**Hand-over note: magazine rack for circuit boards**

I visited a contract electronics assembler. They need an ESD-safe magazine rack: an open-ended box that holds circuit boards by their edges, while a loader pushes them onto the line one by one. Their present racks take one board width each, and they change products several times a shift.

**Must fit**
- The loader takes 535 x 460 mm on its platform and clamps the top at 570 mm, each within 1 mm.
- It steps 10 mm per board, for 50 boards. The lowest board slot must be centred 34 to 41 mm above the underside.
- The line's fixed rail guides one board edge 34 mm in from the rack's side face.

**Boards**
- 60 to 350 mm wide, up to 1.7 kg each, so 85 kg in all.
- Edges take up to 4 mm of height, bow included. The outer 4 mm is free of components.

**Use**
- One person resets the width in under a minute, without tools and with no more than 50 N of hand force. The board edges must stay parallel.
- Once set, the width holds against a 200 N shove.
- In transport, boards are held back at one open end against 100 N at mid-height. This is released by hand.
- Under 13.5 kg empty. Two people carry it at up to 45 kg all-up; heavier racks go by cart.
- 10 to 80 °C, wiped with isopropanol, no grease.
- Under 10^9 ohms from any board slot to the base, for their IEC 61340-5-1 audit.

**Business**
- 6,000 racks a year, at a factory cost under 80 euros.
- We make board-handling equipment. The owner pays for a new tool only if it turns out at least 10,000 pieces a year.
- Two people assemble the whole volume, so allow 30 minutes a rack.

**Design reasoning**

**What the loader leaves free**

Fifty slots at 10 mm need 500 mm of wall. The lowest slot may be centred at most 41 mm up, so the walls start no more than 36 mm above the underside. Whatever runs under a wall has to fit below that. On the fixed side, the board edge lies 34 mm in from the side face, so the wall and its frame share 34 mm.

The loads are 85 kg of boards, a 200 N shove on the set wall, and 45 x 9.81 / 2 = 221 N on each of two carrying points.

**Two equal plates and four posts**

Boards pass through both ends, so a folded box would keep only two sides. I use a top and a base plate joined by four corner posts. A separate base design would need a tool for 6,000 pieces a year, which the owner won't pay for. One plate used twice makes 12,000.

The plate is 1.52 mm galvanised steel with a 10 mm rim. Handles on top would break the 570 mm height, so each plate has two carrying bars formed in it, 32 mm wide between rolled edges. They sit in raised fields, and their crowns end 1 mm below the rim. Screw heads and clamps also stay below the rim.

The posts are 20 mm square aluminium extrusions, 550 mm long, with an M6 thread in each end.

**Slotted walls from one short moulding**

Ribs and slots are both 5 mm at the 10 mm pitch, which leaves 1 mm over a 4 mm edge. The slots are 3.5 mm deep, inside the component-free 4 mm. At the mouths the ribs taper to 1.6 mm and the slot floors fall away 1.2 mm, to steer boards in.

A wall moulded in one piece, 530 x 500 mm, would need about 530 x 500 x 30 MPa = 8,000 kN of clamping force. A panel 100 mm high needs a fifth of that, and one tool makes all ten per rack. The material is conductive polypropylene.

Polypropylene is too soft to stand 500 mm tall alone, so five panels slide onto three aluminium uprights. Twelve tabs on each panel grip the uprights' flanges. Stacked on one another and warmed by 60 °C, the panels would lift the top slot by about 500 x 0.0001 x 60 = 3 mm. So each hangs at its own height on two screws, through the flanges of the outer uprights. With 85 kg of boards, a screw carries 834 / 20 = 42 N. The panels are 99.4 mm high at a pitch of 100 mm, and the 0.6 mm gap takes their growth against the uprights, 100 x (0.0001 - 0.000023) x 60 = 0.46 mm. The flange holes are 2 mm longer than they are high, so a panel can also grow along the wall.

Two aluminium channels, 34 x 10.5 mm, join the uprights of each wall. The wall is then 5 + 14 + 10.5 = 29.5 mm deep behind the slot floor, within the 34 mm.

**Moving a wall without cocking it**

Lead screws would keep the wall parallel. At a 4 mm lead, though, going from 350 to 60 mm takes 73 turns, and linked screws with nuts and bearings work against the 80 euros. I let the wall slide by hand.

Its sliders stand 384 mm apart, but each guides along its track for 102 mm at most, and for 38 mm at the narrow stop. Pushed at one end, such a wall jams: at a friction of 0.3 it would need 2 x 0.3 x 192 = 115 mm of guide. So each pair of sliders carries two pinions on one 6 mm shaft, rolling on racks moulded into the tracks. Both ends then travel together. The pinions have 17 teeth of module 0.8 and reach 17.2 mm above the plate, under the panels at 25.3 mm.

The wall has 0.3 mm of play between the plates. A runner lengthens each slider's sole to 102 mm, so this play lets the free wall lean 0.3 x 550 / 102 = 1.6 mm. On 38 mm soles it would lean 4.3 mm. The runners pass under the fixed wall at narrow settings.

Walls at the track ends stop the slot floors at 391 and 51 mm apart.

**Locking by hand**

With knobs, the hold would depend on the hand that turns them. Four cam levers close in a quarter turn. Each pulls a draw bolt, which pinches the plate between the slider's sole and a steel washer outside. The pinch closes on itself and doesn't spread the frame.

A bare cam would lose its force with the first wear, so three disc springs sit under each bolt's screw. Squeezed 0.15 mm each, they give about 320 N. Up to 55 N of that may go into drawing the plates through the play. At a friction of 0.25 the soles hold 4 x (320 - 55) x 0.25 = 265 N. The cam passes dead centre by 27 degrees and rests on a flat, so it stays closed.

**Holding boards back**

An 8 mm steel rod stands across one open end, in holes in both plates. With 100 N at mid-height it sees 100 x 550 / 4 / 50.3 = 273 MPa and bows 8.4 mm. A 6 mm rod would see 648 MPa and bow 26 mm. A spring plunger at its top is pulled down 4 mm to free it. Rod and plunger number only 6,000 a year, so they are sawn and turned from bar, with no mould or press tool.

**A path for static**

Charge runs from the panel through bare aluminium uprights to the base. Steel brackets carry it on the fixed side, and sliders in conductive polycarbonate on the movable side. The uprights must not be anodised. The posts may be, since the path doesn't need them.

**Making and buying**

- Plates and brackets are pressed. The plate's edges are curled afterwards.
- Posts, uprights and crossbars are extruded and sawn. Posts and uprights are also faced to length, because their lengths set the wall's play.
- Panels, tracks, sliders, pinions and levers are moulded. The track is symmetrical, so one tool serves all four. Left and right sliders make 12,000 each.
- Draw bolts are cold headed, then drilled and tapped.
- Screws, nuts, rivets, pins, washers and disc springs are bought.

**Order of assembly**

Snap two tracks into each plate. Slide the panels onto the uprights, screwing each one on before the next, fit brackets or sliders with their pinions and shafts, then screw and rivet on the crossbars. Screw the fixed wall to the base and stand the movable wall on its tracks. Add posts, rod and top plate. Last, fit the four clamps, already pinned to their levers, and set each from outside with its one screw.

**Check against the brief**

- **Outline 535 x 460 x 570 mm:** met as drawn at room temperature, with the levers closed. At 80 °C the posts add 550 x 0.000023 x 60 = 0.76 mm to the height, so the tolerances of plates and posts must be worked out to fit the remaining 0.24 mm. Opened at the widest setting, the levers stick out 30 mm past the side, so they must be closed before loading.
- **Slots:** met at room temperature. There are 50 at 10 mm, the first centred at 40 mm, with the fixed slot floor at 34 mm. At 80 °C the top slot stands 475 x 0.000023 x 60 + 45 x 0.0001 x 60 = 0.9 mm higher, which is still to be tried hot on a loader. Until then, a hot rack must cool before loading.
- **Board widths and edges:** met, 50 to 390 mm, in slots 5 mm wide and 3.5 mm deep. The rod must be moved to another pair of holes below 150 mm.
- **85 kg payload:** to be tested. The movable wall may sink up to 1.7 mm when the rack stands on its rims alone. That lowers its slots against the line, so the base must be stiffened unless the loader is shown to take it.
- **Resetting within a minute and 50 N:** to be tested. I estimate 30 N at a lever's tip.
- **Parallel edges:** to be tested, because of gear play. The upper and lower shafts aren't linked, which saves parts, so the wall must be pushed near mid-height.
- **200 N shove:** met by calculation in the middle of the wall, at 265 N, with friction to be tested. Missed near the wall's top, bottom or ends, where two soles take nearly all of it and hold about 130 N. Wear of 0.1 mm brings the hold down to about 200 N, and the screws must then be reset. The middle of the wall bows about 2.4 mm. With 1 mm of board play, that uses 3.4 of the 3.5 mm slot depth. Tolerances can take up the last 0.1 mm, so the uprights or crossbars must be made stiffer. Before release, each clamp must be made to pinch with at least 200 / (2 x 0.25) + 55 = 455 N, plus 65 N for 0.1 mm of wear, and be tried with a shove at a corner, where one sole slips first and the gears must bring in the second. The present levers would then need 30 x 520 / 320 = 49 N at the tip, too close to the 50 N allowed, so they must be lengthened in the same proportion. Squeezing the same springs harder won't do: 520 N takes 0.27 mm each, which leaves about 0.2 mm of the cam's 1 mm lift, too little to free the wall's 0.3 mm of play. Springs, cams and levers have to be worked out together.
- **Holding boards against 100 N:** met, at 273 MPa in cold-drawn C45, which yields above about 500 MPa. The plunger's spring is to be wound for 7 to 10 N.
- **Mass:** met, 11.9 kg against 13.5 kg.
- **Carrying 45 kg:** to be tested. A full rack would put 475 N on each bar, and its root corners may yield, so it must go by cart.
- **10 to 80 °C, dry running:** growth has room; running and wiping are to be tested.
- **Under 10^9 ohms:** to be tested on each rack. The levers and pinions are ordinary acetal, which can hold a charge near the boards. They need a dissipative grade, or their charge must be measured and found harmless before the audit.
- **80 euros:** not costed. The hand-pushed wall and the shared plate, panel and track tools serve it.
- **Tool rule:** met for moulds, press tools and extrusion dies, which make at least 12,000 pieces a year each. The stop rod's simple drilling jig and crimping tool serve only 6,000, so they need the owner's consent.
- **30 minutes:** to be tested.

The model doesn't yet have the stronger clamps, longer levers and stiffer wall needed before release.

design.py (build123d, millimetres) builds the pieces and their assembly, and ends with product, the parts list, where each made piece names the folder of its shop programs. Its other words: bodies: what moves as one, the first standing still; joins: how the copies of a body hold; joints: a tree, each at 0 in the pose drawn; after: joints that move first; holds_by: the pair that keeps a setting, or hand, or load; stops: copies that meet at the end of a range; couples: gears, screws, belts and cables; followers: pushed along until they touch; springs: their two ends; order: each copy with the way it comes from, and how far; show: about six seconds of the product at work; set: formed after fitting; comes_out: pulls right out; carries: the load of its use; yearly: how many are made in a year; spec: the ratings, loads, sizes and flows of such a product; turn: leaves its place by turning. Part 1 of 2:

FILE: design.py
"""ESD magazine rack for 50 circuit boards, with a lever-locked wall that runs on gear tracks."""
from math import acos, cos, degrees, hypot, pi, radians, sin, tan

from build123d import *


LENGTH, WIDTH, HEIGHT = 535, 460, 570  # footprint and height that a magazine loader takes
DRAFT, CORE_DRAFT, EDGE = 1, 0.6, 0.5

# Plates
SHEET, BEND_R = 1.52, 1.6
RIM, LIP, LIP_END = 10, 10, 5
CORNER_NOTCH, RELIEF = 14, 3
FIELD_X, FIELD_W, FIELD_L, FIELD_H, FIELD_R, FIELD_SLOPE, FIELD_BLEND = 105, 124, 378, 6, 14, 50, 4
WINDOW, WINDOW_Y, WINDOW_R = 70, 125, 5
SMALL_WINDOW, SMALL_WINDOW_Y = 38, 150
GRIP_W, GRIP_L, BAR_W, CURL_R = 88, 100, 32, 2
CROWN_W, CROWN_L, CROWN_H, CROWN_R, CROWN_SLOPE = 28, 140, 1.5, 12, 76  # stiffens a carrying bar through both roots
FIELD_HOLE, FIELD_HOLE_X, FIELD_HOLE_Y = 6, 144, 175
KEY_X, KEY_W, KEY_D = 222, 6, 17
ROD_X, ROD_PITCH, ROD_HOLE = 248.5, 110, 6
M6, M6_CLEAR, M6_CORE, M6_DEPTH, WASHER_T = 6, 6.6, 5, 14, 0.5

# Posts
POST, POST_R, POST_WALL, POST_BOSS = 20, 3.5, 1.6, 9.5
POST_X, POST_Y = 255, 217.5

# Guide panels: magazine standard, 50 slots 5 wide and 3.5 deep at a pitch of 10
PANEL_L, PANEL_H, PANEL_T, PANELS = 530, 100, 2.5, 5
PITCH, SLOT_W, SLOT_DEPTH = 10, 5, 3.5
MOUTH_L, MOUTH_FLARE, RIB_TIP, RIB_END_R = 16, 1.2, 1.6, 2.5
GROOVE_W, GROOVE_DEPTH, GROOVE_END = 2, 4, 1.2
RIB_W, BAY_RIBS, SEAT_RIB_X = 1.6, (74, 117), 18
TAB_L, TAB_IN, TAB_OUT, TAB_FLOOR, TAB_LEAD = 28, 23.5, 33, 3.3, 2.5
REFERENCE_A = 34  # side face to fixed slot floor
BOARD_GAP, LEAST_GAP = 391, 51  # slot floor to slot floor, for boards 390 to 50 wide

# Walls: y outward from the slot floor, z from the plate's inner face
SEAT_Y, TAB_Y, LEDGE_Z = 5, 8.7, 23.4  # the ledges stay clear of the panels, which hang on the uprights
PANEL_GAP = 0.6  # between panels, which grow 0.5 against the uprights at 80 C
HANGER_X, HANGER_BOSS, HANGER_HOLE, HANGER_SLIDE = 25, 7, 4, 2  # panel screws, in holes that let a panel grow lengthwise
UPRIGHT_X, UPRIGHT_W, UPRIGHT_D, FLANGE_W, ALU_T, UPRIGHT_Z = 192, 40, 14, 59, 1.5, 20.5
CROSSBAR_H, CROSSBAR_D, CROSSBAR_FLANGE = 34, 10.5, 4
RIVET_ROW, SCREW_COLUMN, PILOT, PLUG_PILOT = 20, 10, 2.8, 3
WALL_HOLE, SCREW_HOLE = 4.2, 3.6  # close holes in the uprights keep the sliders on their seats
WALL_PLAY = 0.3  # of the movable wall between the plates; posts and uprights are faced to length for it
PLAY, PROFILE_PLAY, GROWTH = 0.2, 0.3, 1.2  # sliding play; play round an extrusion; room for warm plastic to grow
BRACKET_W, BRACKET_T, BRACKET_R, BRACKET_H, BRACKET_Y = 34, 1.9, 1.2, 49, -1.5
BRACKET_SCREW_Y, NUT_SHANK, COLLAR_H = 8, 8.7, 1

# Tracks: x outward from the rail's middle
TRACK_Y, TRACK_L, HOOKS = -26, 378, (-171, -71, 0, 71, 171)
RAIL_W, RAIL_H, RAIL_T = 15, 11, 2
END_T, END_X = 4, 17
HOOK_SLOT_W, HOOK_SLOT_L, HOOK_L, HOOK_DRAFT = 5, 20, 18, 3
HOOK_T, BARB, BARB_H = 1.6, 0.7, 1.8
PEG_X, PEG_SLOT_W, PEG_SLOT_L, PEG_H = -17, 7, 9, 2.3
MODULE, TEETH, PRESSURE, BACKLASH, RACK_BASE = 0.8, 17, 20, 0.16, 1.8

# Sliders, pinions and shafts
SLIDER_IN, SLIDER_D, SLIDER_T, TRACK_PLAY = -30, 20, 2.2, 0.5
# Runners make the soles 102 long, so the wall's play lets it lean only 1.6; they pass under the fixed wall
RUNNER_L, RUNNER_W, RUNNER_H, RUNNER_T = 82, 8.8, 19, 2.8
FOOT_X, FOOT_H = 39, 6
PLUG_H, BOSS_D, POCKET_W, CELL_FLOOR, BEARING_L = 26, 7.5, 5, 1.5, 10
PINION_W, HUB_D, HUB_L = 8, 9.5, 1.5
SHAFT_D, SHAFT_FLAT, PINION_PLAY = 6, 1.5, 0.1

# Cam clamps
LEVER_W, LEVER_T, FORK_W, FORK_H, OPEN = 16, 2.5, 6.2, 8, 90
LEVER_FACE, NOSE_Z, HEEL_Z, TIP_Y, TIP_Z, TIP_R = 9, 5.5, 20, 9.3, 46.5, 3
CAM_R, CAM = 7, (1, -2)  # radius and centre: the cam closes past dead centre onto a flat
PIN_D, PIN_WALL = 3, 0.6  # the spring pin is tight in bolt and lever, so an opened lever stays open
BOLT_Y, BOLT_D, BOLT_EYE, BOLT_TAIL = 15, 6, 13, 4.5
M4, M4_CORE, M4_DEPTH, M4_DRILLED = 4, 3.3, 7, 9.2  # the adjusting screw sets and takes up a clamp's force
PAD_D, PAD_BORE, PAD_T = 15, 4.3, 1.2  # a steel washer bridges the plate's slot
DISC_D, DISC_BORE, DISC_T, DISC_FREE, DISCS = 12, 4.2, 0.6, 1, 3
SQUEEZE = 0.45  # of the disc springs under the closed cam: 320 N, two thirds of a turn of the screw

# Stop rod
ROD_D, ROD_TILT, ROD_OUT = 8, 8, 180  # it is taken out by tilting it clear of the top plate and lifting it
SPIGOT_D, SPIGOT_L, ROD_PIN_L, PIN_PRESS = 5, 2.5, 12, 0.02  # the dowel is pressed home in a reamed hole
ROD_LIFT, ROD_BORE, CRIMP_L, CRIMP = 4, 6, 2.5, 0.6
PLUNGER_COLLAR, NECK_D, NECK_L, PISTON_D, PISTON_L = 5, 4.6, 7.5, 5.9, 8
SPRING_D, SPRING_WIRE, SPRING_L = 5.5, 0.6, 22

INSIDE = HEIGHT - 2 * RIM
BEND = BEND_R + SHEET
SLOTS = PANEL_H // PITCH
FIXED_Y = WIDTH / 2 - REFERENCE_A
MOVABLE_Y = FIXED_Y - BOARD_GAP
TRAVEL = BOARD_GAP - LEAST_GAP
KEY_L = TRACK_L - SLIDER_D
BUFFER_L = KEY_L - TRAVEL  # stops the wall while its washers are still clear of the keyholes' round ends
FACE_Y = SEAT_Y + UPRIGHT_D
UPRIGHT_L = INSIDE - 2 * UPRIGHT_Z
UPRIGHTS = (-UPRIGHT_X, 0, UPRIGHT_X)
PANEL_AT = [(k - (PANELS - 1) / 2) * PANEL_H for k in range(PANELS)]  # from the rack's middle, so uprights fit either way up
PANEL_SCREWS = [(s * (UPRIGHT_X - HANGER_X), 0) for s in (-1, 1)]
CROSSBAR_L = 2 * UPRIGHT_X + UPRIGHT_W
CROSSBAR_Z = UPRIGHT_Z + CROSSBAR_H / 2
ROW = [(-RIVET_ROW / 2, 0), (RIVET_ROW / 2, 0)]
COLUMN = [(0, -SCREW_COLUMN / 2), (0, SCREW_COLUMN / 2)]
CROSSBAR_SCREWS = [(s * UPRIGHT_X, v) for s in (-1, 1) for _, v in COLUMN]
CROSSBAR_HOLES = CROSSBAR_SCREWS + [(x + u, v) for x in UPRIGHTS for u, v in ROW]
SPARE = [(v, CROSSBAR_H / 2) for _, v in COLUMN]  # half covered by the crossbar's edge
UPRIGHT_HOLES = [(u, s * ((UPRIGHT_L - CROSSBAR_H) / 2 - v), d)
                 for s in (-1, 1) for places, d in ((ROW + SPARE, WALL_HOLE), (COLUMN, SCREW_HOLE)) for u, v in places]
SOLE_TO_SOLE = INSIDE - WALL_PLAY
SHOULDER_Z = (SOLE_TO_SOLE - UPRIGHT_L) / 2  # the uprights' ends seat on the sliders' shoulders
BOSS_Z = SHOULDER_Z + CROSSBAR_H / 2
PLUG_X, PLUG_Y = UPRIGHT_W / 2 - ALU_T - PROFILE_PLAY, (SEAT_Y + ALU_T + PROFILE_PLAY, FACE_Y - ALU_T)
RACK_X = PEG_X - PEG_SLOT_W / 2
PITCH_R = MODULE * TEETH / 2
SHAFT_Y, SHAFT_Z = SLIDER_D / 2, RACK_BASE + 1.25 * MODULE + PITCH_R
PINION_L = PINION_W + 2 * HUB_L
SHAFT_L = 2 * (UPRIGHT_X + RACK_X + 2 * TRACK_PLAY + PINION_L)
PIN_Z = FOOT_H + CAM_R - CAM[1]
LIFT, OVER_CENTRE = -CAM[1] - CAM[0], hypot(*CAM) + CAM[1]
NOSE_Y = PIN_Z - LIFT
STACK_H = DISCS * DISC_FREE - SQUEEZE
ROD_PIN_DEPTH = ROD_PIN_L - SPIGOT_L
ROD_AT = (-ROD_X, ROD_PITCH / 2)
PLUNGER_L = PLUNGER_COLLAR + NECK_L + PISTON_L
ROD_L = INSIDE - PLUNGER_COLLAR - ROD_LIFT
SPRING_Z = INSIDE - PLUNGER_L - SPRING_L


def span(x0, x1, y0, y1, mode=Mode.ADD):
    """A rectangle between its edges, in the sketch that is open."""
    with Locations(((x0 + x1) / 2, (y0 + y1) / 2)):
        Rectangle(abs(x1 - x0), abs(y1 - y0), mode=mode)


def extrude_drafted(part, amount, angle=DRAFT, mode=Mode.ADD):
    """Extrudes the part's last sketch with draft, so that its sides stay true planes and cones."""
    plane = part.pending_face_planes[0]
    prisms = extrude(amount=amount, mode=Mode.PRIVATE).solids()
    add([p.draft(p.faces() - p.faces().filter_by(plane), plane if amount > 0 else -plane, angle) for p in prisms], mode=mode)


def plate_openings():
    """All that is pierced through a plate, except the hand holes."""
    slot_end = MOVABLE_Y - BOLT_Y
    with BuildSketch() as openings:
        with GridLocations(2 * FIELD_X, 2 * WINDOW_Y, 2, 2):
            RectangleRounded(WINDOW, WINDOW, WINDOW_R)
        with Locations((0, SMALL_WINDOW_Y)):
            RectangleRounded(SMALL_WINDOW, SMALL_WINDOW, 3)
        with GridLocations(2 * FIELD_HOLE_X, 2 * FIELD_HOLE_Y, 2, 2):
            Circle(FIELD_HOLE / 2)
        with GridLocations(2 * ROD_X, ROD_PITCH, 2, 4):
            Circle(ROD_HOLE / 2)
        for s in (-1, 1):
            with Locations((s * POST_X, POST_Y), (s * POST_X, -POST_Y), (s * UPRIGHT_X, FIXED_Y + BRACKET_SCREW_Y)):
                Circle(M6_CLEAR / 2)
            with Locations((s * KEY_X, slot_end + KEY_L / 2)):
                SlotCenterToCenter(KEY_L + 2, KEY_W, rotation=90)
            with Locations((s * KEY_X, slot_end + KEY_L)):
                Circle(KEY_D / 2)
            with Locations([(s * UPRIGHT_X, TRACK_Y + y) for y in HOOKS]):
                RectangleRounded(HOOK_SLOT_W, HOOK_SLOT_L, 0.8)
            with Locations([(s * (UPRIGHT_X + PEG_X), TRACK_Y + y) for y in HOOKS]):
                RectangleRounded(PEG_SLOT_W, PEG_SLOT_L, 1)
    return openings.sketch


def hand_holes():
    """A window on each side of both carrying bars."""
    with BuildSketch() as holes:
        with GridLocations(2 * FIELD_X, 0, 2, 1):
            RectangleRounded(GRIP_W, GRIP_L, WINDOW_R)
            Rectangle(BAR_W, GRIP_L, mode=Mode.SUBTRACT)
        fillet([v for v in holes.vertices() if abs(abs(v.X) - FIELD_X) < BAR_W], RELIEF)  # rounded roots
    return holes.sketch


def embossed(lift):
    """All that lies under the plate's inner face (lift 0) or outer face (lift SHEET)."""
    with BuildPart() as form:
        with Locations((0, 0, lift)):
            Box(LENGTH, WIDTH, RIM + lift, align=(Align.CENTER, Align.CENTER, Align.MAX))
        for z, width, length, corner, height, slope in ((0, FIELD_W, FIELD_L, FIELD_R, FIELD_H, FIELD_SLOPE),
                                                        (FIELD_H, CROWN_W, CROWN_L, CROWN_R, CROWN_H, CROWN_SLOPE)):
            grow = lift * tan(radians(90 - slope) / 2)
            with BuildSketch(Plane.XY.offset(z + lift)), GridLocations(2 * FIELD_X, 0, 2, 1):
                RectangleRounded(width + 2 * grow, length + 2 * grow, corner + grow)
            extrude(amount=height, taper=slope)
            floors = form.faces().filter_by(Plane.XY).group_by(Axis.Z)[-2]
            fillet([edge for floor in floors for edge in floor.inner_wires().edges()], FIELD_BLEND + SHEET - lift)
            fillet(form.edges().group_by(Axis.Z)[-1], FIELD_BLEND + lift)
    return form.part


def plate_floor():
    """The embossed and pierced sheet between the rims."""
    with BuildPart() as floor:
        add(embossed(SHEET))
        add(embossed(0), mode=Mode.SUBTRACT)
        with BuildSketch():
            Rectangle(LENGTH - 2 * BEND, WIDTH - 2 * BEND)
            add([plate_openings(), hand_holes()], mode=Mode.SUBTRACT)
        extrude(amount=RIM, both=True, mode=Mode.INTERSECT)
    return floor.part


def make_plate():
    """Top and base alike: the inner face at z = 0, rim and fields standing outward."""
    with BuildPart() as plate:
        add(plate_floor())
        for plane, across, along in ((Plane.XZ, LENGTH, WIDTH - 2 * BEND), (Plane.YZ, WIDTH, LENGTH - 2 * CORNER_NOTCH)):
            with BuildSketch(plane):
                with Locations((0, RIM / 2)):
                    RectangleRounded(across, RIM, BEND)
                    RectangleRounded(across - 2 * SHEET, RIM - 2 * SHEET, BEND_R, mode=Mode.SUBTRACT)
                    Rectangle(across - 2 * LIP, RIM, mode=Mode.SUBTRACT)
                Rectangle(across - 2 * BEND, RIM, mode=Mode.SUBTRACT)
            extrude(amount=along / 2, both=True)
        with BuildSketch(Plane.XY.offset(RIM)):  # mitred lips leave the post screws free
            x, y = LENGTH / 2, WIDTH / 2
            Polygon((x - LIP_END, y), (x - CORNER_NOTCH, y), (x - CORNER_NOTCH, y - BEND),
                    (x - CORNER_NOTCH - LIP + BEND, y - LIP), (x - LIP, y - CORNER_NOTCH - LIP + LIP_END),
                    (x - LIP_END, y - CORNER_NOTCH), align=None)
            mirror(about=Plane.XZ)
            mirror(about=Plane.YZ)
        extrude(amount=-SHEET, mode=Mode.SUBTRACT)
        for s in (-1, 1):  # rolled edges of the carrying bars
            with BuildSketch(Plane.XZ):
                with Locations((s * FIELD_X, FIELD_H - CURL_R)):
                    SlotCenterToCenter(BAR_W, 2 * (CURL_R + SHEET))
                    SlotCenterToCenter(BAR_W, 2 * CURL_R, mode=Mode.SUBTRACT)
                    Rectangle(BAR_W, RIM, mode=Mode.SUBTRACT)
            extrude(amount=GRIP_L / 2 - RELIEF, both=True)
    return plate.part


def post_section():
    with BuildSketch() as section:
        RectangleRounded(POST, POST, POST_R)
        RectangleRounded(POST - 2 * POST_WALL, POST - 2 * POST_WALL, POST_R - POST_WALL, mode=Mode.SUBTRACT)
        for angle in (0, 90):  # webs and screw port
            Rectangle(POST - POST_WALL, POST_WALL, rotation=angle)
        Circle(POST_BOSS / 2)
        Circle(M6_CORE / 2, mode=Mode.SUBTRACT)
    return section.sketch


def make_post():
    with BuildPart() as post:
        extrude(post_section(), amount=INSIDE / 2, both=True)
        for end in (Plane.XY, -Plane.XY):
            with Locations(end.offset(INSIDE / 2)):
                Hole(M6 / 2, M6_DEPTH)
    return post.part


def upright_section():
    with BuildSketch() as section:
        span(-FLANGE_W / 2, FLANGE_W / 2, SEAT_Y, SEAT_Y + ALU_T)
        with Locations((0, SEAT_Y + UPRIGHT_D / 2)):
            RectangleRounded(UPRIGHT_W, UPRIGHT_D, 0.8)
            Rectangle(UPRIGHT_W - 2 * ALU_T, UPRIGHT_D - 2 * ALU_T, mode=Mode.SUBTRACT)  # hollow
    return section.sketch


def make_upright():
    with BuildPart() as upright:
        extrude(upright_section(), amount=UPRIGHT_L / 2, both=True)
        with BuildSketch(Plane.XZ.offset(-FACE_Y)):
            for x, z, d in UPRIGHT_HOLES:
                with Locations((x, z)):
                    Circle(d / 2)
        extrude(amount=ALU_T, mode=Mode.SUBTRACT)
        with BuildSketch(Plane.XZ.offset(-SEAT_Y - ALU_T)):  # holes for the panel screws, in both flanges
            with Locations([(s * HANGER_X, z) for s in (-1, 1) for z in PANEL_AT]):
                SlotCenterToCenter(HANGER_SLIDE, HANGER_HOLE)
        extrude(amount=ALU_T, mode=Mode.SUBTRACT)
    return upright.part


def crossbar_section():
    with BuildSketch() as section:
        span(0, CROSSBAR_D, -CROSSBAR_H / 2, CROSSBAR_H / 2)
        span(ALU_T, CROSSBAR_D, CROSSBAR_FLANGE - CROSSBAR_H / 2, CROSSBAR_H / 2 - CROSSBAR_FLANGE, Mode.SUBTRACT)
        fillet(section.vertices(), 0.5)
    return section.sketch


def make_crossbar():
    with BuildPart() as crossbar:
        extrude(Plane.YZ * crossbar_section(), amount=CROSSBAR_L / 2, both=True)
        with Locations(Plane.XZ), Locations(CROSSBAR_HOLES):
            Hole(WALL_HOLE / 2)
    return crossbar.part


def flange_ways():
    """The room under the tabs of one panel edge, through which the uprights' flanges slide."""
    with BuildPart() as ways:
        with BuildSketch(Plane.XY.offset(PANEL_H / 2 - TAB_L - 1)):
            for x in UPRIGHTS:
                reach = FLANGE_W / 2 + (GROWTH if x else PROFILE_PLAY)
                for s in (-1, 1):
                    span(x + s * (TAB_IN - 1), x + s * reach, TAB_FLOOR, SEAT_Y + ALU_T + PROFILE_PLAY)
        extrude_drafted(ways, TAB_L + 1, -CORE_DRAFT)
    return ways.part


def rib_cores():
    """The grooves that core a panel's board ribs from behind."""
    ribs = (TAB_OUT, *BAY_RIBS, UPRIGHT_X - TAB_OUT)
    bays = [*zip(ribs, ribs[1:]), (UPRIGHT_X + TAB_OUT, PANEL_L / 2 - MOUTH_L)]
    bays += [(-b, -a) for a, b in bays] + [(x - SEAT_RIB_X, x + SEAT_RIB_X) for x in UPRIGHTS]
    with BuildPart() as cores:
        with BuildSketch(Plane.XZ.offset(-PANEL_T)), GridLocations(0, PITCH, 1, SLOTS - 1):
            for a, b in bays:
                span(a + GROOVE_END, b - GROOVE_END, -GROOVE_W / 2, GROOVE_W / 2)
        extrude_drafted(cores, GROOVE_DEPTH, 3 * DRAFT)
    return cores.part


def make_guide_panel():
    """The slot floor at y = 0, the board ribs toward -y."""
    end, edge, rib = PANEL_L / 2, PANEL_H / 2, (PITCH - SLOT_W) / 2
    back = Plane.XZ.offset(-PANEL_T)
    with BuildPart() as panel:
        with BuildSketch():  # the slot floors fall away at both mouths, to steer a board in
            half = [(end - MOUTH_L, 0), (end, MOUTH_FLARE), (end, PANEL_T)]
            Polygon(*half, *[(-x, y) for x, y in reversed(half)], align=None)
        extrude(amount=edge + PITCH / 2, both=True)
        with BuildSketch(Plane.XZ.offset(-MOUTH_FLARE)):  # board ribs, tapered at both mouths
            half = [(end - MOUTH_L, -rib), (end - EDGE, -RIB_TIP / 2), (end - EDGE, RIB_TIP / 2), (end - MOUTH_L, rib)]
            with GridLocations(0, PITCH, 1, SLOTS + 1):
                Polygon(*half, *[(-x, -z) for x, z in half], align=None)
        extrude_drafted(panel, MOUTH_FLARE + SLOT_DEPTH)
        fillet(panel.edges().filter_by(Axis.Z).group_by(Axis.Y)[0], RIB_END_R)
        add(rib_cores(), mode=Mode.SUBTRACT)
        with BuildSketch(back):  # stiffening ribs, and those on which the uprights sit
            with Locations([(s * x, 0) for s in (-1, 1) for x in BAY_RIBS],
                           [(x + s * SEAT_RIB_X, 0) for s in (-1, 1) for x in UPRIGHTS]):
                Rectangle(RIB_W, PANEL_H)
            with GridLocations(0, PANEL_H, 1, 2):
                Rectangle(PANEL_L - 2, 2 * RIB_W)
            with Locations(PANEL_SCREWS):
                Rectangle(HANGER_BOSS, HANGER_BOSS)
        extrude_drafted(panel, PANEL_T - SEAT_Y)
        with BuildSketch(back):  # end rims, and tabs with a lead-in
            tab = [(TAB_IN, -TAB_L), (TAB_OUT, -TAB_L), (TAB_OUT, 1), (TAB_IN + 2 * TAB_LEAD, 1), (TAB_IN, -TAB_LEAD)]
            for s in (-1, 1):
                span(s * (end - 2), s * end, -edge - 1, edge + 1)
                for x in UPRIGHTS:
                    for t in (-1, 1):
                        Polygon([(x + s * u, t * (edge + v)) for u, v in tab[::s * t]], align=None)
        extrude_drafted(panel, PANEL_T - TAB_Y)
        with Locations(Rot(0, 0, 0), Rot(0, 180, 0)):
            add(flange_ways(), mode=Mode.SUBTRACT)
        with BuildSketch(Plane.XZ.offset(-SEAT_Y)), Locations(PANEL_SCREWS):  # pilot holes, through the middle board rib
            Circle(PLUG_PILOT / 2)
        extrude(amount=2 * SEAT_Y, mode=Mode.SUBTRACT)
        Box(LENGTH, 4 * TAB_Y, PANEL_H - PANEL_GAP, mode=Mode.INTERSECT)  # flat edges, with a gap to grow into
    return panel.part


def make_bracket():
    """The long leg lies inside the upright; the short one would catch a loose panel."""
    back = PLUG_Y[1]
    with BuildPart() as bracket:
        with BuildSketch(Plane.YZ) as section:
            span(BRACKET_Y, back, 0, LEDGE_Z)
            span(back - BRACKET_T, back, 0, BRACKET_H)
            span(BRACKET_Y + BRACKET_T, back - BRACKET_T, BRACKET_T, BRACKET_H, Mode.SUBTRACT)
            fillet(section.vertices().group_by(Axis.Y)[1], BRACKET_R)
            fillet(section.vertices().group_by(Axis.Y)[0], BRACKET_R + BRACKET_T)
        extrude(amount=BRACKET_W / 2, both=True)
        with Locations((0, BRACKET_SCREW_Y)):
            Hole(NUT_SHANK / 2)
        with Locations(Plane.XZ.offset(BRACKET_T + COLLAR_H / 2 - back)), Locations((0, CROSSBAR_Z)), Locations(COLUMN):
            Cylinder((PILOT + BRACKET_T) / 2, COLLAR_H)  # drawn collars for the tapping screws
            Hole(PILOT / 2)
    return bracket.part


def hook_prism(profile):
    """A profile across the rail, run along it for the drafted length of a snap hook."""
    with BuildPart() as prism:
        with BuildSketch(Plane.XZ):
            Polygon(*profile, align=None)
        extrude(amount=HOOK_L, both=True)
        with BuildSketch(Plane.XY.offset(RAIL_H)):
            Rectangle(RAIL_W, HOOK_L)
        extrude_drafted(prism, -2 * RAIL_H, HOOK_DRAFT, mode=Mode.INTERSECT)
    return prism.part


# A hook slants down from the edge of its window to the far edge of the plate's slot
CATCH_X, CATCH_Z = HOOK_SLOT_W / 2 - 0.05, -SHEET - PLAY
HOOK_FACE = [(CATCH_X + BARB, CATCH_Z), (CATCH_X, CATCH_Z), (CATCH_X - 0.05, 0), (-2, RAIL_H - RAIL_T), (-2.1, RAIL_H)]
HOOK_WINDOW = HOOK_FACE + [(CATCH_X + 2 * BARB, RAIL_H)]
HOOK = HOOK_FACE + [(-2.1 - HOOK_T, RAIL_H), (-2 - HOOK_T, RAIL_H - RAIL_T), (CATCH_X - HOOK_T, -0.5),
                    (CATCH_X - 1.2, CATCH_Z - BARB_H), (CATCH_X - 0.3, CATCH_Z - BARB_H)]


def rail_hollow():
    with BuildPart() as hollow:
        with BuildSketch():
            Rectangle(RAIL_W - 2 * RAIL_T, TRACK_L)
        extrude_drafted(hollow, RAIL_H - RAIL_T)
    return hollow.part


def make_track():
    """A hollow guide rail with a rack beside it and a stop wall at each end."""
    tooth_pitch, flank = pi * MODULE, tan(radians(PRESSURE))
    with BuildPart() as track:
        with BuildSketch():
            Rectangle(RAIL_W, TRACK_L + END_T)
            for s in (-1, 1):
                span(-RAIL_W / 2, END_X, s * TRACK_L / 2, s * (TRACK_L / 2 + END_T))
        extrude_drafted(track, RAIL_H)
        with BuildSketch(Plane.YZ.offset(RACK_X)):
            count = 2 * int(KEY_L / 2 / tooth_pitch) + 5
            span(-count * tooth_pitch / 2, count * tooth_pitch / 2, 0, RACK_BASE)
            with Locations((0, RACK_BASE)), GridLocations(tooth_pitch, 0, count, 1):
                Trapezoid((tooth_pitch - BACKLASH) / 2 + 2.5 * MODULE * flank, 2.25 * MODULE, 90 - PRESSURE,
                          align=(Align.CENTER, Align.MIN))
        extrude(amount=-RACK_X - (RAIL_W - RAIL_T) / 2)
        add(rail_hollow(), mode=Mode.SUBTRACT)
        window, hook = hook_prism(HOOK_WINDOW), hook_prism(HOOK)
        with Locations([(0, y) for y in HOOKS]):
            add(window, mode=Mode.SUBTRACT)
            add(hook)
        with BuildSketch():  # the middle peg sets the rack's phase; the others leave room to grow
            for y in HOOKS:
                with Locations((PEG_X, y)):
                    RectangleRounded(PEG_SLOT_W - PLAY, PEG_SLOT_L - (2 * GROWTH if y else PLAY), 1)
        extrude_drafted(track, -PEG_H)
        chamfer(track.faces().filter_by(Plane.XY).group_by(Axis.Z).group(-PEG_H).edges(), EDGE)
    return track.part


def slider_block():
    """The outside of a slider's body, foot, buffer and runner."""
    with BuildPart() as block:
        for reach, ahead, height in ((UPRIGHT_W / 2, 0, SHOULDER_Z), (FOOT_X, 0, FOOT_H),
                                     (UPRIGHT_W / 2, BUFFER_L, RUNNER_H), (SLIDER_IN + RUNNER_W, RUNNER_L, RUNNER_H)):
            with BuildSketch():
                span(SLIDER_IN, reach, -ahead, SLIDER_D)
            extrude_drafted(block, height)
    return block.part


def plug_cores():
    """Pockets and pilot holes in a slider's plug."""
    face = Plane.XZ.offset(-PLUG_Y[1])
    depth = PLUG_Y[1] - PLUG_Y[0]
    with BuildPart() as cores:
        with BuildSketch(face):
            span(-POCKET_W / 2, POCKET_W / 2, SHOULDER_Z + 1, BOSS_Z + SCREW_COLUMN / 2)
            with Locations((0, BOSS_Z)), Locations(COLUMN):
                Circle(BOSS_D / 2, mode=Mode.SUBTRACT)
        extrude_drafted(cores, depth - SLIDER_T)
        with BuildSketch(face):
            with Locations((0, BOSS_Z)), Locations(COLUMN):
                Circle(PLUG_PILOT / 2)
        extrude(amount=depth)
    return cores.part


def make_right_slider():
    """Bridges the track, plugs into the upright, and carries pinion and clamp; its buffer meets the inner stop."""
    tunnel = (RACK_X - TRACK_PLAY, RAIL_W / 2 + TRACK_PLAY)
    gear_room = PITCH_R + MODULE + TRACK_PLAY
    legs = (SLIDER_IN + RUNNER_T, SLIDER_IN + RUNNER_W - RUNNER_T), (tunnel[1] + SLIDER_T, UPRIGHT_W / 2 - SLIDER_T)
    with BuildPart() as slider:
        with BuildSketch(Plane.XY.offset(SHOULDER_Z)):
            span(-PLUG_X, PLUG_X, PLUG_Y[0], FACE_Y)
        extrude_drafted(slider, PLUG_H, CORE_DRAFT)
        split(bisect_by=Plane.XZ.offset(-PLUG_Y[1]))  # flat against the upright's screwed wall
        add(plug_cores(), mode=Mode.SUBTRACT)
        with BuildSketch(Plane.XY.offset(SHOULDER_Z + PLUG_H)) as cells:  # two closed boxes take the runner's moment
            for s in (-1, 1):
                span(s * (POCKET_W / 2 + SLIDER_T), s * (PLUG_X - SLIDER_T), PLUG_Y[0] + SLIDER_T, PLUG_Y[1] - SLIDER_T)
            fillet(cells.vertices(), 1)
        extrude_drafted(slider, CELL_FLOOR - PLUG_H, CORE_DRAFT, Mode.SUBTRACT)
        add(slider_block())
        with BuildSketch(Plane.XY.offset(SHOULDER_Z)):  # ledge under the panels
            span(-PLUG_X, PLUG_X, EDGE, EDGE + PANEL_T)
        extrude_drafted(slider, LEDGE_Z - SHOULDER_Z)
        with BuildSketch():  # tunnel over the track
            span(*tunnel, -BUFFER_L - 1, SLIDER_D + 1)
        extrude_drafted(slider, RAIL_H + TRACK_PLAY, mode=Mode.SUBTRACT)
        with BuildSketch() as pockets:  # pinion pocket and coring
            span(RACK_X, -RAIL_W / 2, SHAFT_Y - gear_room, SHAFT_Y + gear_room)
            for across in (*legs, (SLIDER_T - RAIL_W / 2, RAIL_W / 2)):
                span(*across, SLIDER_T, SLIDER_D - SLIDER_T)
            fillet(pockets.vertices(), 1)
        extrude_drafted(slider, SHOULDER_Z - SLIDER_T, mode=Mode.SUBTRACT)
        with BuildSketch() as pockets:  # runner and buffer are channels
            for across, ahead in ((legs[0], RUNNER_L), (legs[1], BUFFER_L), ((RACK_X, RAIL_W / 2), BUFFER_L)):
                span(*across, SLIDER_T - ahead, 0)
            fillet(pockets.vertices(), 1)
        extrude_drafted(slider, RUNNER_H - SLIDER_T, mode=Mode.SUBTRACT)
        with BuildSketch():  # the foot is cored, but stays solid under the cam
            span(UPRIGHT_W / 2, FOOT_X - SLIDER_T, SLIDER_T, 2 * BOLT_Y - SLIDER_D)
        extrude_drafted(slider, FOOT_H - SLIDER_T, mode=Mode.SUBTRACT)
        with Locations((KEY_X - UPRIGHT_X, BOLT_Y)):
            Hole(BOLT_D / 2 + PLAY)
        with Locations(Plane.YZ.offset(SLIDER_IN)), Locations((SHAFT_Y, SHAFT_Z)):
            Hole((SHAFT_D + PLAY) / 2, BEARING_L)
    return slider.part


def make_left_slider():
    return mirror(make_right_slider(), Plane.YZ)


def make_pinion():
    """Involute teeth between two hubs; a D bore keys it, and the slider's pocket keeps it on its shaft."""
    base, root, tip = PITCH_R * cos(radians(PRESSURE)), PITCH_R - 1.25 * MODULE, PITCH_R + MODULE

    def involute(r):
        return tan(acos(base / r)) - acos(base / r)

    def flank(r, side):
        angle = (pi * MODULE - BACKLASH) / (4 * PITCH_R) + involute(PITCH_R) - involute(max(r, base))
        return r * cos(angle), side * r * sin(angle)

    with BuildSketch() as tooth:
        with BuildLine():
            for side in (-1, 1):
                Polyline((0, 0), flank(root, side), flank(base, side))
                ThreePointArc(flank(base, side), flank((base + tip) / 2, side), flank(tip, side))
            ThreePointArc(flank(tip, -1), (tip, 0), flank(tip, 1))
        make_face()
    with BuildPart() as pinion:
        with BuildSketch():
            Circle(root)
            with PolarLocations(0, TEETH):
                add(tooth.sketch)
        extrude(amount=PINION_W / 2)
        with BuildSketch(Plane.XY.offset(PINION_W / 2)):
            Circle(HUB_D / 2)
        extrude(amount=HUB_L, taper=DRAFT)
        mirror(about=Plane.XY)
        with BuildSketch():
            Circle((SHAFT_D + PINION_PLAY) / 2)
            span(SHAFT_FLAT + PINION_PLAY / 2, SHAFT_D, -SHAFT_D, SHAFT_D, Mode.SUBTRACT)
        extrude(amount=PINION_L, both=True, mode=Mode.SUBTRACT)
        for hub in (pinion.faces().sort_by(Axis.Z)[k] for k in (0, -1)):  # lead-ins for the shaft
            chamfer(hub.inner_wires().edges(), EDGE)
    return pinion.part


def make_shaft():
    """Both flats lie in one plane, which keeps its two pinions in phase."""
    with BuildPart() as shaft:
        Cylinder(SHAFT_D / 2, SHAFT_L)
        with Locations([(SHAFT_FLAT + SHAFT_D / 2, 0, s * SHAFT_L / 2) for s in (-1, 1)]):
            Box(SHAFT_D, SHAFT_D, 2 * PINION_L, mode=Mode.SUBTRACT)
    return shaft.part


def lever_cores():
    """The lever's fork, and the hollows in its back."""
    with BuildPart() as cores:
        for floor, half, low, high in ((NOSE_Y + 1, FORK_W / 2, -2 * CAM_R, FORK_H),
                                       (LEVER_FACE - LEVER_T, LEVER_W / 2 - LEVER_T, FORK_H + LEVER_T, HEEL_Z - 4),
                                       (LEVER_FACE - LEVER_T, LEVER_W / 2 - LEVER_T, HEEL_Z - 1.5, TIP_Z - 4),
                                       (TIP_Y + 1, LEVER_W / 2 - LEVER_T, TIP_Z - 1.5, TIP_Z + 1)):
            with BuildSketch(Plane.XZ.offset(-floor)):
                span(-half, half, low, high)
            extrude_drafted(cores, floor + 2 * CAM_R, -CORE_DRAFT)
    return cores.part


def make_lever():
    """Closed, about its pin. Its back stops on a panel tab; opened, its nose stops on the plate."""
    back, flat = TAB_Y - BOLT_Y, CAM[1] - CAM_R
    with BuildPart() as lever:
        with BuildSketch(Plane.YZ) as side:
            with BuildLine():
                inner, outer = (TIP_Y - TIP_R, TIP_Z), (TIP_Y + TIP_R, TIP_Z)
                cam = CenterArc(CAM, CAM_R, -90, 140)
                Polyline(inner, (4.5, 39), (back, HEEL_Z), (back, flat), cam @ 0)
                Polyline(cam @ 1, (6, NOSE_Z), (NOSE_Y, NOSE_Z), (NOSE_Y, 7.5), (LEVER_FACE, 12), (LEVER_FACE, 38), outer)
                ThreePointArc(outer, (TIP_Y, TIP_Z + TIP_R), inner)
            make_face()
            fillet(side.vertices().filter_by_position(Axis.Y, FORK_H, TIP_Z - 1), 5)
            fillet(side.vertices().group_by(Axis.X)[-1], 1)
            fillet(side.vertices().sort_by_distance((back, flat))[0], 4)
        extrude_drafted(lever, LEVER_W / 2, CORE_DRAFT)
        mirror(about=Plane.YZ)
        add(lever_cores(), mode=Mode.SUBTRACT)
        with Locations(Plane.YZ):
            Hole(PIN_D / 2)
    return lever.part


def make_draw_bolt():
    """An eye for the lever's pin; the end at z = 0 is tapped for the adjusting screw."""
    with BuildPart() as bolt:
        with BuildSketch():
            Circle(BOLT_D / 2)
        extrude(amount=BOLT_EYE + BOLT_TAIL)
        chamfer(bolt.edges().filter_by(GeomType.CIRCLE), EDGE / 2)
        with Locations(-Plane.XY):
            CounterBoreHole(M4_CORE / 2, M4 / 2, M4_DEPTH, M4_DRILLED)
        with Locations(Plane.YZ), Locations((0, BOLT_EYE)):
            Hole(PIN_D / 2)
    return bolt.part


def ring(outside, bore, height):
    with BuildPart() as part:
        with BuildSketch():
            Circle(outside / 2)
            Circle(bore / 2, mode=Mode.SUBTRACT)
        extrude(amount=height)
    return part.part


def make_friction_washer():
    return ring(PAD_D, PAD_BORE, PAD_T)


def make_disc_springs():
    """DIN 2093, stacked in series and drawn as fitted: a rim on the washer, a bore under the screw's head."""
    rise = STACK_H / DISCS
    with BuildPart() as stack:
        with BuildSketch(Plane.XZ):
            for k in range(DISCS):
                low, high = (DISC_BORE / 2, DISC_D / 2) if k % 2 else (DISC_D / 2, DISC_BORE / 2)
                land, z = (high - low) / 20, k * rise
                corners = [(low, z), (low + land, z), (high, z + rise - DISC_T), (high, z + rise), (high - land, z + rise), (low, z + DISC_T)]
                Polygon(corners if k % 2 else corners[::-1], align=None)
        revolve()
    return stack.part


def make_adjusting_screw():
    """ISO 7380 M4 x 12, with a nylon locking patch."""
    with BuildPart() as screw:
        with BuildSketch(Plane.XZ):
            with BuildLine():
                Polyline((1.55, 2.2), (0, 2.2), (0, -12), (1.55, -12), (2, -11.5), (2, 0), (3.8, 0), (3.8, 0.3))
                ThreePointArc((3.8, 0.3), (2.9, 1.45), (1.55, 2.2))
            make_face()
        revolve()
        with BuildSketch(Plane.XY.offset(2.2)):
            RegularPolygon(1.25, 6, major_radius=False)
        extrude(amount=-1.3, mode=Mode.SUBTRACT)
    return screw.part


def make_stop_rod(crimp=CRIMP):
    """Stands on z = 0; the mouth at the top is rolled in behind the plunger."""
    outside, bore, seat = ROD_D / 2, ROD_BORE / 2, (SPIGOT_D - PIN_PRESS) / 2
    with BuildPart() as rod:
        with BuildSketch(Plane.XZ):
            Polygon((0, ROD_PIN_DEPTH), (seat, ROD_PIN_DEPTH), (seat, 0), (outside, 0),
                    (outside, ROD_L - CRIMP_L), (outside - crimp, ROD_L), (bore - crimp, ROD_L),
                    (bore, ROD_L - CRIMP_L), (bore, SPRING_Z), (0, SPRING_Z), align=None)
        revolve()
    return rod.part


def make_plunger():
    """The face of its collar at z = 0."""
    with BuildPart() as plunger:
        for d, top, length in ((SPIGOT_D, SPIGOT_L, SPIGOT_L), (ROD_D, 0, PLUNGER_COLLAR),
                               (NECK_D, -PLUNGER_COLLAR, NECK_L), (PISTON_D, PISTON_L - PLUNGER_L, PISTON_L)):
            with Locations((0, 0, top - length / 2)):
                Cylinder(d / 2, length)
        chamfer(plunger.edges().sort_by(Axis.Z)[-1], EDGE)
    return plunger.part


def make_spring():
    return ring(SPRING_D, SPRING_D - 2 * SPRING_WIRE, SPRING_L)


def cap_screw(length):
    """ISO 4762 M6."""
    with BuildPart() as screw:
        with BuildSketch(Plane.XZ):
            Polygon((0, -length), (2.4, -length), (3, 0.6 - length), (3, 0), (5, 0), (5, 5.4), (4.5, 6), (0, 6), align=None)
        revolve()
        with BuildSketch(Plane.XY.offset(6)):
            RegularPolygon(2.5, 6, major_radius=False)
        extrude(amount=-3.3, mode=Mode.SUBTRACT)
    return screw.part


def make_post_screw():
    return cap_screw(12)


def make_bracket_screw():
    return cap_screw(10)


def make_lock_washer():
    """DIN 137 M6, pressed flat."""
    return ring(12, 6.4, WASHER_T)


def make_clinch_nut():
    """Self-clinching, M6."""
    with BuildPart() as nut:
        for d, height in ((11, 4), (NUT_SHANK, -0.9)):
            with BuildSketch():
                Circle(d / 2)
            extrude(amount=height)
        Hole(M6 / 2)
    return nut.part


def make_rivet():
    """Blind rivet ISO 15977 4 x 8, as set through two walls."""
    grip = 2 * ALU_T
    with BuildPart() as rivet:
        with BuildSketch(Plane.XZ):
            Polygon((1, -6.5), (2, -6.5), (2.8, -grip - 1.5), (2.8, -grip), (2, -grip), (2, 0), (4, 0), (4, 0.3),
                    (2, 1.3), (1, 1.3), align=None)
        revolve()
    return rivet.part


def pan_head_screw(length):
    """Tapping screw, 3.5 thick."""
    with BuildPart() as screw:
        with BuildSketch(Plane.XZ) as section:
            Polygon((0, -length), (0.35, -length), (1.75, 2.8 - length), (1.75, 0), (3.3, 0), (3.3, 2.9), (0, 2.9), align=None)
            fillet(section.vertices().group_by(Axis.X)[-1].sort_by(Axis.Y)[-1], 1.2)
        revolve()
        with BuildSketch(Plane.XY.offset(2.9)):
            Rectangle(3.6, 0.8)
            Rectangle(0.8, 3.6)
        extrude(amount=-1.5, mode=Mode.SUBTRACT)
    return screw.part


def make_tapping_screw():
    return pan_head_screw(13)


def make_panel_screw():
    return pan_head_screw(9.5)


def make_lever_pin():
    """Spring pin ISO 8752: 3.3 across when free, drawn sprung shut."""
    return ring(PIN_D, PIN_D - 2 * PIN_WALL, LEVER_W)


def make_rod_pin():
    """ISO 2338."""
    with BuildPart() as pin:
        Cylinder(SPIGOT_D / 2, ROD_PIN_L, align=(Align.CENTER, Align.CENTER, Align.MIN))
        chamfer(pin.edges().filter_by(GeomType.CIRCLE), EDGE)
    return pin.part

if __name__ == "__main__":
    plate, post, track, panel = make_plate(), make_post(), make_track(), make_guide_panel()
    upright, crossbar, bracket = make_upright(), make_crossbar(), make_bracket()
    right_slider, left_slider, pinion, shaft = make_right_slider(), make_left_slider(), make_pinion(), make_shaft()
    lever, lever_pin, draw_bolt, friction_washer = make_lever(), make_lever_pin(), make_draw_bolt(), make_friction_washer()
    disc_springs, adjusting_screw = make_disc_springs(), make_adjusting_screw()
    post_screw, bracket_screw, lock_washer = make_post_screw(), make_bracket_screw(), make_lock_washer()
    clinch_nut, rivet, tapping_screw = make_clinch_nut(), make_rivet(), make_tapping_screw()
    panel_screw = make_panel_screw()

    sides, over, middle = (-1, 1), Rot(0, 180, 0), Pos(0, 0, HEIGHT / 2)
    ends = [Pos(0, 0, RIM), Pos(0, 0, HEIGHT - RIM) * over]  # the plates' inner faces, z into the rack
    slot_floors = Pos(0, FIXED_Y), Pos(0, MOVABLE_Y) * Rot(0, 0, 180)
    fixed, movable = walls = slot_floors[0], slot_floors[1] * Pos(0, 0, -WALL_PLAY / 2)
    soles = [movable * end * Pos(0, 0, WALL_PLAY / 2) for end in ends]
    corners = [(s * POST_X, t * POST_Y) for s in sides for t in sides]
    feet = [(s * UPRIGHT_X, FIXED_Y + BRACKET_SCREW_Y) for s in sides]
    bracket_seats = [end * Pos(x, y, -SHEET) * over for end in ends for x, y in feet]
    post_seats = [end * Pos(x, y, -SHEET) * over for end in ends for x, y in corners]
    webs = [wall * end * Pos(0, FACE_Y + ALU_T, CROSSBAR_Z) * Rot(-90, 0, 0) for wall in walls for end in ends]
    clamps = [sole * Pos(s * KEY_X, BOLT_Y) for sole in soles for s in sides]
    clamp_seats = [slot_floors[1] * end * Pos(s * KEY_X, BOLT_Y, -SHEET) * over for end in ends for s in sides]
    mesh = 180 / TEETH - degrees(KEY_L / 2 / PITCH_R)  # rolled out from the rack's middle tooth
    axles = [sole * Pos(0, SHAFT_Y, SHAFT_Z) * Rot(mesh, 0, 0) * Rot(0, 90, 0) for sole in soles]

    assembly = Compound(children=[
        *[end * over * plate for end in ends],  # Plate
        *[Pos(x, y) * middle * post for x, y in corners],  # Post
        *[seat * lock_washer for seat in post_seats + bracket_seats],  # Lock washer
        *[seat * Pos(0, 0, WASHER_T) * post_screw for seat in post_seats],  # Post screw
        *[seat * Pos(0, 0, WASHER_T) * bracket_screw for seat in bracket_seats],  # Bracket screw
        *[end * Pos(0, TRACK_Y) * Rot(0, 0, a) * Pos(UPRIGHT_X, 0) * track for end in ends for a in (0, 180)],  # Track
        *[floor * middle * Pos(0, 0, z) * panel for floor in slot_floors for z in PANEL_AT],  # Guide panel
        *[floor * middle * Pos(x, SEAT_Y + ALU_T, z) * Rot(-90, 0, 0) * panel_screw
          for floor in slot_floors for z in PANEL_AT for x, _ in PANEL_SCREWS],  # Panel screw
        *[wall * Pos(x, 0) * middle * upright for wall in walls for x in UPRIGHTS],  # Upright
        *[wall * end * Pos(0, FACE_Y, CROSSBAR_Z) * crossbar for wall in walls for end in ends],  # Crossbar
        *[web * Pos(x, y) * tapping_screw for web in webs for x, y in CROSSBAR_SCREWS],  # Tapping screw
        *[web * Pos(x, y) * rivet for web in webs for x, y in ROW],  # Rivet
        *[fixed * end * Pos(s * UPRIGHT_X, 0) * bracket for end in ends for s in sides],  # Bracket
        *[end * Pos(x, y, BRACKET_T) * clinch_nut for end in ends for x, y in feet],  # Clinch nut
        *[sole * Pos(-UPRIGHT_X, 0) * left_slider for sole in soles],  # Left slider
        *[sole * Pos(UPRIGHT_X, 0) * right_slider for sole in soles],  # Right slider
        *[axle * shaft for axle in axles],  # Shaft
        *[axle * Pos(0, 0, s * (SHAFT_L - PINION_L) / 2) * pinion for axle in axles for s in sides],  # Pinion
        *[clamp * Pos(0, 0, PIN_Z) * lever for clamp in clamps],  # Lever
        *[clamp * Pos(-LEVER_W / 2, 0, PIN_Z) * Rot(0, 90, 0) * lever_pin for clamp in clamps],  # Lever pin
        *[clamp * Pos(0, 0, PIN_Z - BOLT_EYE) * draw_bolt for clamp in clamps],  # Draw bolt
        *[seat * friction_washer for seat in clamp_seats],  # Friction washer
        *[seat * Pos(0, 0, PAD_T) * disc_springs for seat in clamp_seats],  # Disc springs
        *[seat * Pos(0, 0, PAD_T + STACK_H) * adjusting_screw for seat in clamp_seats],  # Adjusting screw
        Pos(*ROD_AT, RIM) * make_stop_rod(),  # Stop rod-1
        Pos(*ROD_AT, RIM - SPIGOT_L) * make_rod_pin(),  # Rod pin-1
        Pos(*ROD_AT, RIM + SPRING_Z) * make_spring(),  # Spring-1
        Pos(*ROD_AT, HEIGHT - RIM) * make_plunger(),  # Plunger-1
    ])


def copies(name, *numbers):
    return [f"{name}-{n}" for n in numbers]


def put(names, way, travel):
    return {"put": names, "from": way, "travel": travel}


def made(name, material, finish, **more):
    return {name: {"folder": name.lower().replace(" ", "_"), "material": material, "finish": finish, **more}}


UP, DOWN = [0, 0, 1], [0, 0, -1]
# Each clamp: its number, its side, the way into the rack, and its slider
CLAMPS = [(1, 1, 1, "Left slider-1"), (2, -1, 1, "Right slider-1"), (3, -1, -1, "Left slider-2"), (4, 1, -1, "Right slider-2")]
SOLE_Z = {1: RIM, -1: RIM + SOLE_TO_SOLE}
PIN_AT = {n: [side * KEY_X, MOVABLE_Y - BOLT_Y, SOLE_Z[way] + way * PIN_Z] for n, side, way, _ in CLAMPS}
SWING = {1: OPEN, -1: OPEN + 2}  # the upper levers also swing through the wall's play
OPENED = {f"lever {n}": OPEN for n in (1, 2, 3, 4)}
CLOSED = dict.fromkeys(OPENED, 0)


def outside_plate(n, way, height):
    """The point on clamp n's axis so far beyond the plate's outer face."""
    return [*PIN_AT[n][:2], HEIGHT / 2 - way * (INSIDE / 2 + SHEET + height)]


def wall_steps(k, lower, upper, outward):
    """Panels onto the uprights, feet into their ends, then the crossbars."""
    return [{"put": copies("Upright", *range(3 * k + 1, 3 * k + 4))},
            *[step for n in range(PANELS * k, PANELS * (k + 1)) for step in (
                put([f"Guide panel-{n + 1}"], UP, UPRIGHT_L - (n % PANELS) * PANEL_H),
                put(copies("Panel screw", 2 * n + 1, 2 * n + 2), outward, 20))],
            put(lower, DOWN, 40), put(upper, UP, 40),
            put(copies("Crossbar", 2 * k + 1, 2 * k + 2), outward, 20),
            put(copies("Rivet", *range(4 * k + 1, 4 * k + 5)), outward, 20),
            put(copies("Tapping screw", *range(8 * k + 1, 8 * k + 9)), outward, 20)]


def screw_steps(way, screws, *washers):
    return [put(copies("Lock washer", *washers), way, 15), put(screws, way, 25)]


product = {
    "name": "ESD SMT PCB magazine rack",
    "yearly": 6000,
    "pieces": {
        # Plates, sections and shafts are too long to tumble; the maker brushes their cut edges
        **made("Plate", "galvanised steel DX51D", "zinc steel"),
        **made("Post", "aluminium 6063-T6", "aluminium"),
        **made("Upright", "aluminium 6063-T6", "aluminium"),
        **made("Crossbar", "aluminium 6063-T6", "aluminium"),
        **made("Guide panel", "PP ESD", "black plastic"),
        **made("Track", "PP ESD", "black plastic"),
        **made("Bracket", "steel DC01", "brass"),  # yellow-passivated zinc
        # The sliders earth the movable wall: a conductive grade with 20% carbon fibre, which also stiffens their runners
        **made("Left slider", "PC ESD", "black plastic"),
        **made("Right slider", "PC ESD", "black plastic"),
        **made("Pinion", "acetal (POM)", "black plastic"),
        **made("Shaft", "free-cutting steel 11SMnPb30", "zinc steel"),
        **made("Lever", "acetal (POM)", "#f2dc28 plastic"),
        **made("Draw bolt", "cold-heading steel C10C", "zinc steel"),
        **made("Stop rod", "steel C45", "zinc steel", set=True),  # cold-drawn bar, C45+C
        **made("Plunger", "stainless steel 303", "stainless steel"),
        **made("Spring", "stainless steel 304", "stainless steel"),  # hard-drawn spring wire
        "Post screw": {"bought": "ISO4762 M6x12", "finish": "zinc steel"},
        "Bracket screw": {"bought": "ISO4762 M6x10", "finish": "zinc steel"},
        "Lock washer": {"bought": "DIN137 M6", "finish": "zinc steel"},
        "Clinch nut": {"bought": "CLINCH M6"},
        "Rivet": {"bought": "blind rivet ISO 15977 4 x 8", "material": "aluminium", "finish": "aluminium", "grams": 0.5, "set": True},
        "Tapping screw": {"bought": "TAPPING 3.5x13"},
        "Panel screw": {"bought": "TAPPING 3.5x9.5"},
        "Lever pin": {"bought": "spring pin ISO 8752 3 x 16", "material": "spring steel", "finish": "blackened steel", "grams": 0.6},
        "Adjusting screw": {"bought": "ISO7380 M4x12", "finish": "zinc steel"},
        "Friction washer": {"bought": "large washer DIN 522 4.3 x 15 x 1.2", "material": "steel", "finish": "zinc steel", "grams": 1.5},
        "Disc springs": {"bought": "3 disc springs DIN 2093 12 x 4.2 x 0.6, 1.0 high free", "material": "spring steel",
                         "finish": "zinc steel", "grams": 1.4},
        "Rod pin": {"bought": "ISO2338 5x12"},
    },
    "bodies": {
        "frame": ["Plate-1"],
        "wall": [*copies("Guide panel", *range(6, 11)), *copies("Upright", 4, 5, 6), *copies("Crossbar", 3, 4),
                 *copies("Tapping screw", *range(9, 17)), *copies("Panel screw", *range(11, 21)), *copies("Rivet", 5, 6, 7, 8),
                 *copies("Left slider", 1, 2), *copies("Right slider", 1, 2), *copies("Friction washer", 1, 2, 3, 4)],
        **{f"axle {n}": [f"Shaft-{n}", *copies("Pinion", 2 * n - 1, 2 * n)] for n in (1, 2)},
        **{f"bolt {n}": [f"Draw bolt-{n}", f"Adjusting screw-{n}", f"Disc springs-{n}", f"Lever pin-{n}"] for n in (1, 2, 3, 4)},
        **{f"lever {n}": [f"Lever-{n}"] for n in (1, 2, 3, 4)},
        "rod": ["Stop rod-1", "Rod pin-1", "Spring-1"],
        "plunger": ["Plunger-1"],
    },
    "joins": [
        *[[f"Track-{n}", f"Plate-{(n + 1) // 2}", "snap"] for n in (1, 2, 3, 4)],
        *[[f"Clinch nut-{n}", f"Bracket-{n}", "press"] for n in (1, 2, 3, 4)],
        *[[f"Lever pin-{n}", f"Draw bolt-{n}", "press"] for n in (1, 2, 3, 4)],
        ["Rod pin-1", "Stop rod-1", "press"],
        *[[f"Rivet-{n}", held, "stake"] for n in range(1, 9)
          for held in (f"Crossbar-{(n + 1) // 2}", "Upright-2" if n < 5 else "Upright-5")],
    ],
    "joints": [
        # All four clamps hold the width, for boards from 50 up; the rod need only be moved for those under 150
        {"name": "width", "type": "slide", "on": "frame", "moves": "wall", "at": [UPRIGHT_X, MOVABLE_Y - SHAFT_Y, RIM],
         "axis": [0, 1, 0], "range": [0, TRAVEL], "after": {**OPENED, "plunger": ROD_LIFT, "rod.turn": ROD_TILT, "rod.slide": ROD_OUT},
         "holds_by": ["Friction washer-1", "Plate-1"]},
        *[{"name": f"axle {n}", "type": "hinge", "on": "wall", "moves": f"axle {n}",
           "at": [0, MOVABLE_Y - SHAFT_Y, SOLE_Z[way] + way * SHAFT_Z], "axis": [-way, 0, 0]}
          for n, way in ((1, 1), (2, -1))],
        *[{"name": f"bolt {n}", "type": "slide", "on": "wall", "moves": f"bolt {n}", "at": PIN_AT[n], "axis": [0, 0, -way],
           "range": [-OVER_CENTRE, LIFT - CAM[1] * radians(SWING[way] - OPEN)]} for n, _, way, _ in CLAMPS],
        *[{"name": f"lever {n}", "type": "hinge", "on": f"bolt {n}", "moves": f"lever {n}", "at": PIN_AT[n], "axis": [way, 0, 0],
           "range": [0, SWING[way]], "holds_by": [f"Lever pin-{n}", f"Lever-{n}"]} for n, _, way, _ in CLAMPS],
        # The rod fits any of eight pairs of holes, and can also be lifted on its spring and swung out at the foot
        {"name": "rod", "type": "turn-slide", "on": "frame", "moves": "rod", "at": [-ROD_X - ROD_D / 2, ROD_AT[1], RIM],
         "axis": [-sin(radians(ROD_TILT)), 0, cos(radians(ROD_TILT))], "about": [0, -1, 0],
         "comes_out": True, "holds_by": ["Plunger-1", "Plate-2"],
         "range": {"turn": [0, ROD_TILT], "slide": [0, ROD_OUT]}, "after": {"plunger": ROD_LIFT, "rod.turn": ROD_TILT}},
        {"name": "plunger", "type": "slide", "on": "rod", "moves": "plunger", "at": [*ROD_AT, RIM + ROD_L], "axis": DOWN,
         "range": [0, ROD_LIFT]},
    ],
    "stops": [
        {"joint": "width", "at": 0, "between": ["Left slider-1", "Track-1"]},
        {"joint": "width", "at": TRAVEL, "between": ["Left slider-1", "Track-1"]},
        *[{"joint": f"lever {n}", "at": 0, "between": [f"Lever-{n}", "Guide panel-6" if way > 0 else "Guide panel-10"]}
          for n, _, way, _ in CLAMPS],
        *[{"joint": f"lever {n}", "at": SWING[way], "between": [f"Lever-{n}", f"Plate-{(n + 1) // 2}"]} for n, _, way, _ in CLAMPS],
        {"joint": "rod.turn", "at": 0, "between": ["Stop rod-1", "Plate-1"]},
        {"joint": "rod.slide", "at": 0, "between": ["Stop rod-1", "Plate-1"]},
        {"joint": "plunger", "at": 0, "between": ["Plunger-1", "Plate-2"]},
        {"joint": "plunger", "at": ROD_LIFT, "between": ["Plunger-1", "Stop rod-1"]},
    ],
    # Both pinions of an axle roll, each on its own track
    "couples": [{"follows": f"axle {n}", "drive": "width", "ratio": degrees(1 / PITCH_R),
                 "between": [f"Pinion-{2 * n}", f"Track-{2 * n}"]} for n in (1, 2)],
    "followers": [{"joint": f"bolt {n}", "between": [f"Lever-{n}", slider], "toward": 1} for n, _, _, slider in CLAMPS],
    "springs": [{"copy": "Spring-1", "from": ["rod", [*ROD_AT, RIM + SPRING_Z]],
                 "to": ["plunger", [*ROD_AT, RIM + SPRING_Z + SPRING_L]]},
                *[{"copy": f"Disc springs-{n}", "from": ["wall", outside_plate(n, way, PAD_T)],
                   "to": [f"bolt {n}", outside_plate(n, way, PAD_T + STACK_H)]} for n, _, way, _ in CLAMPS]],
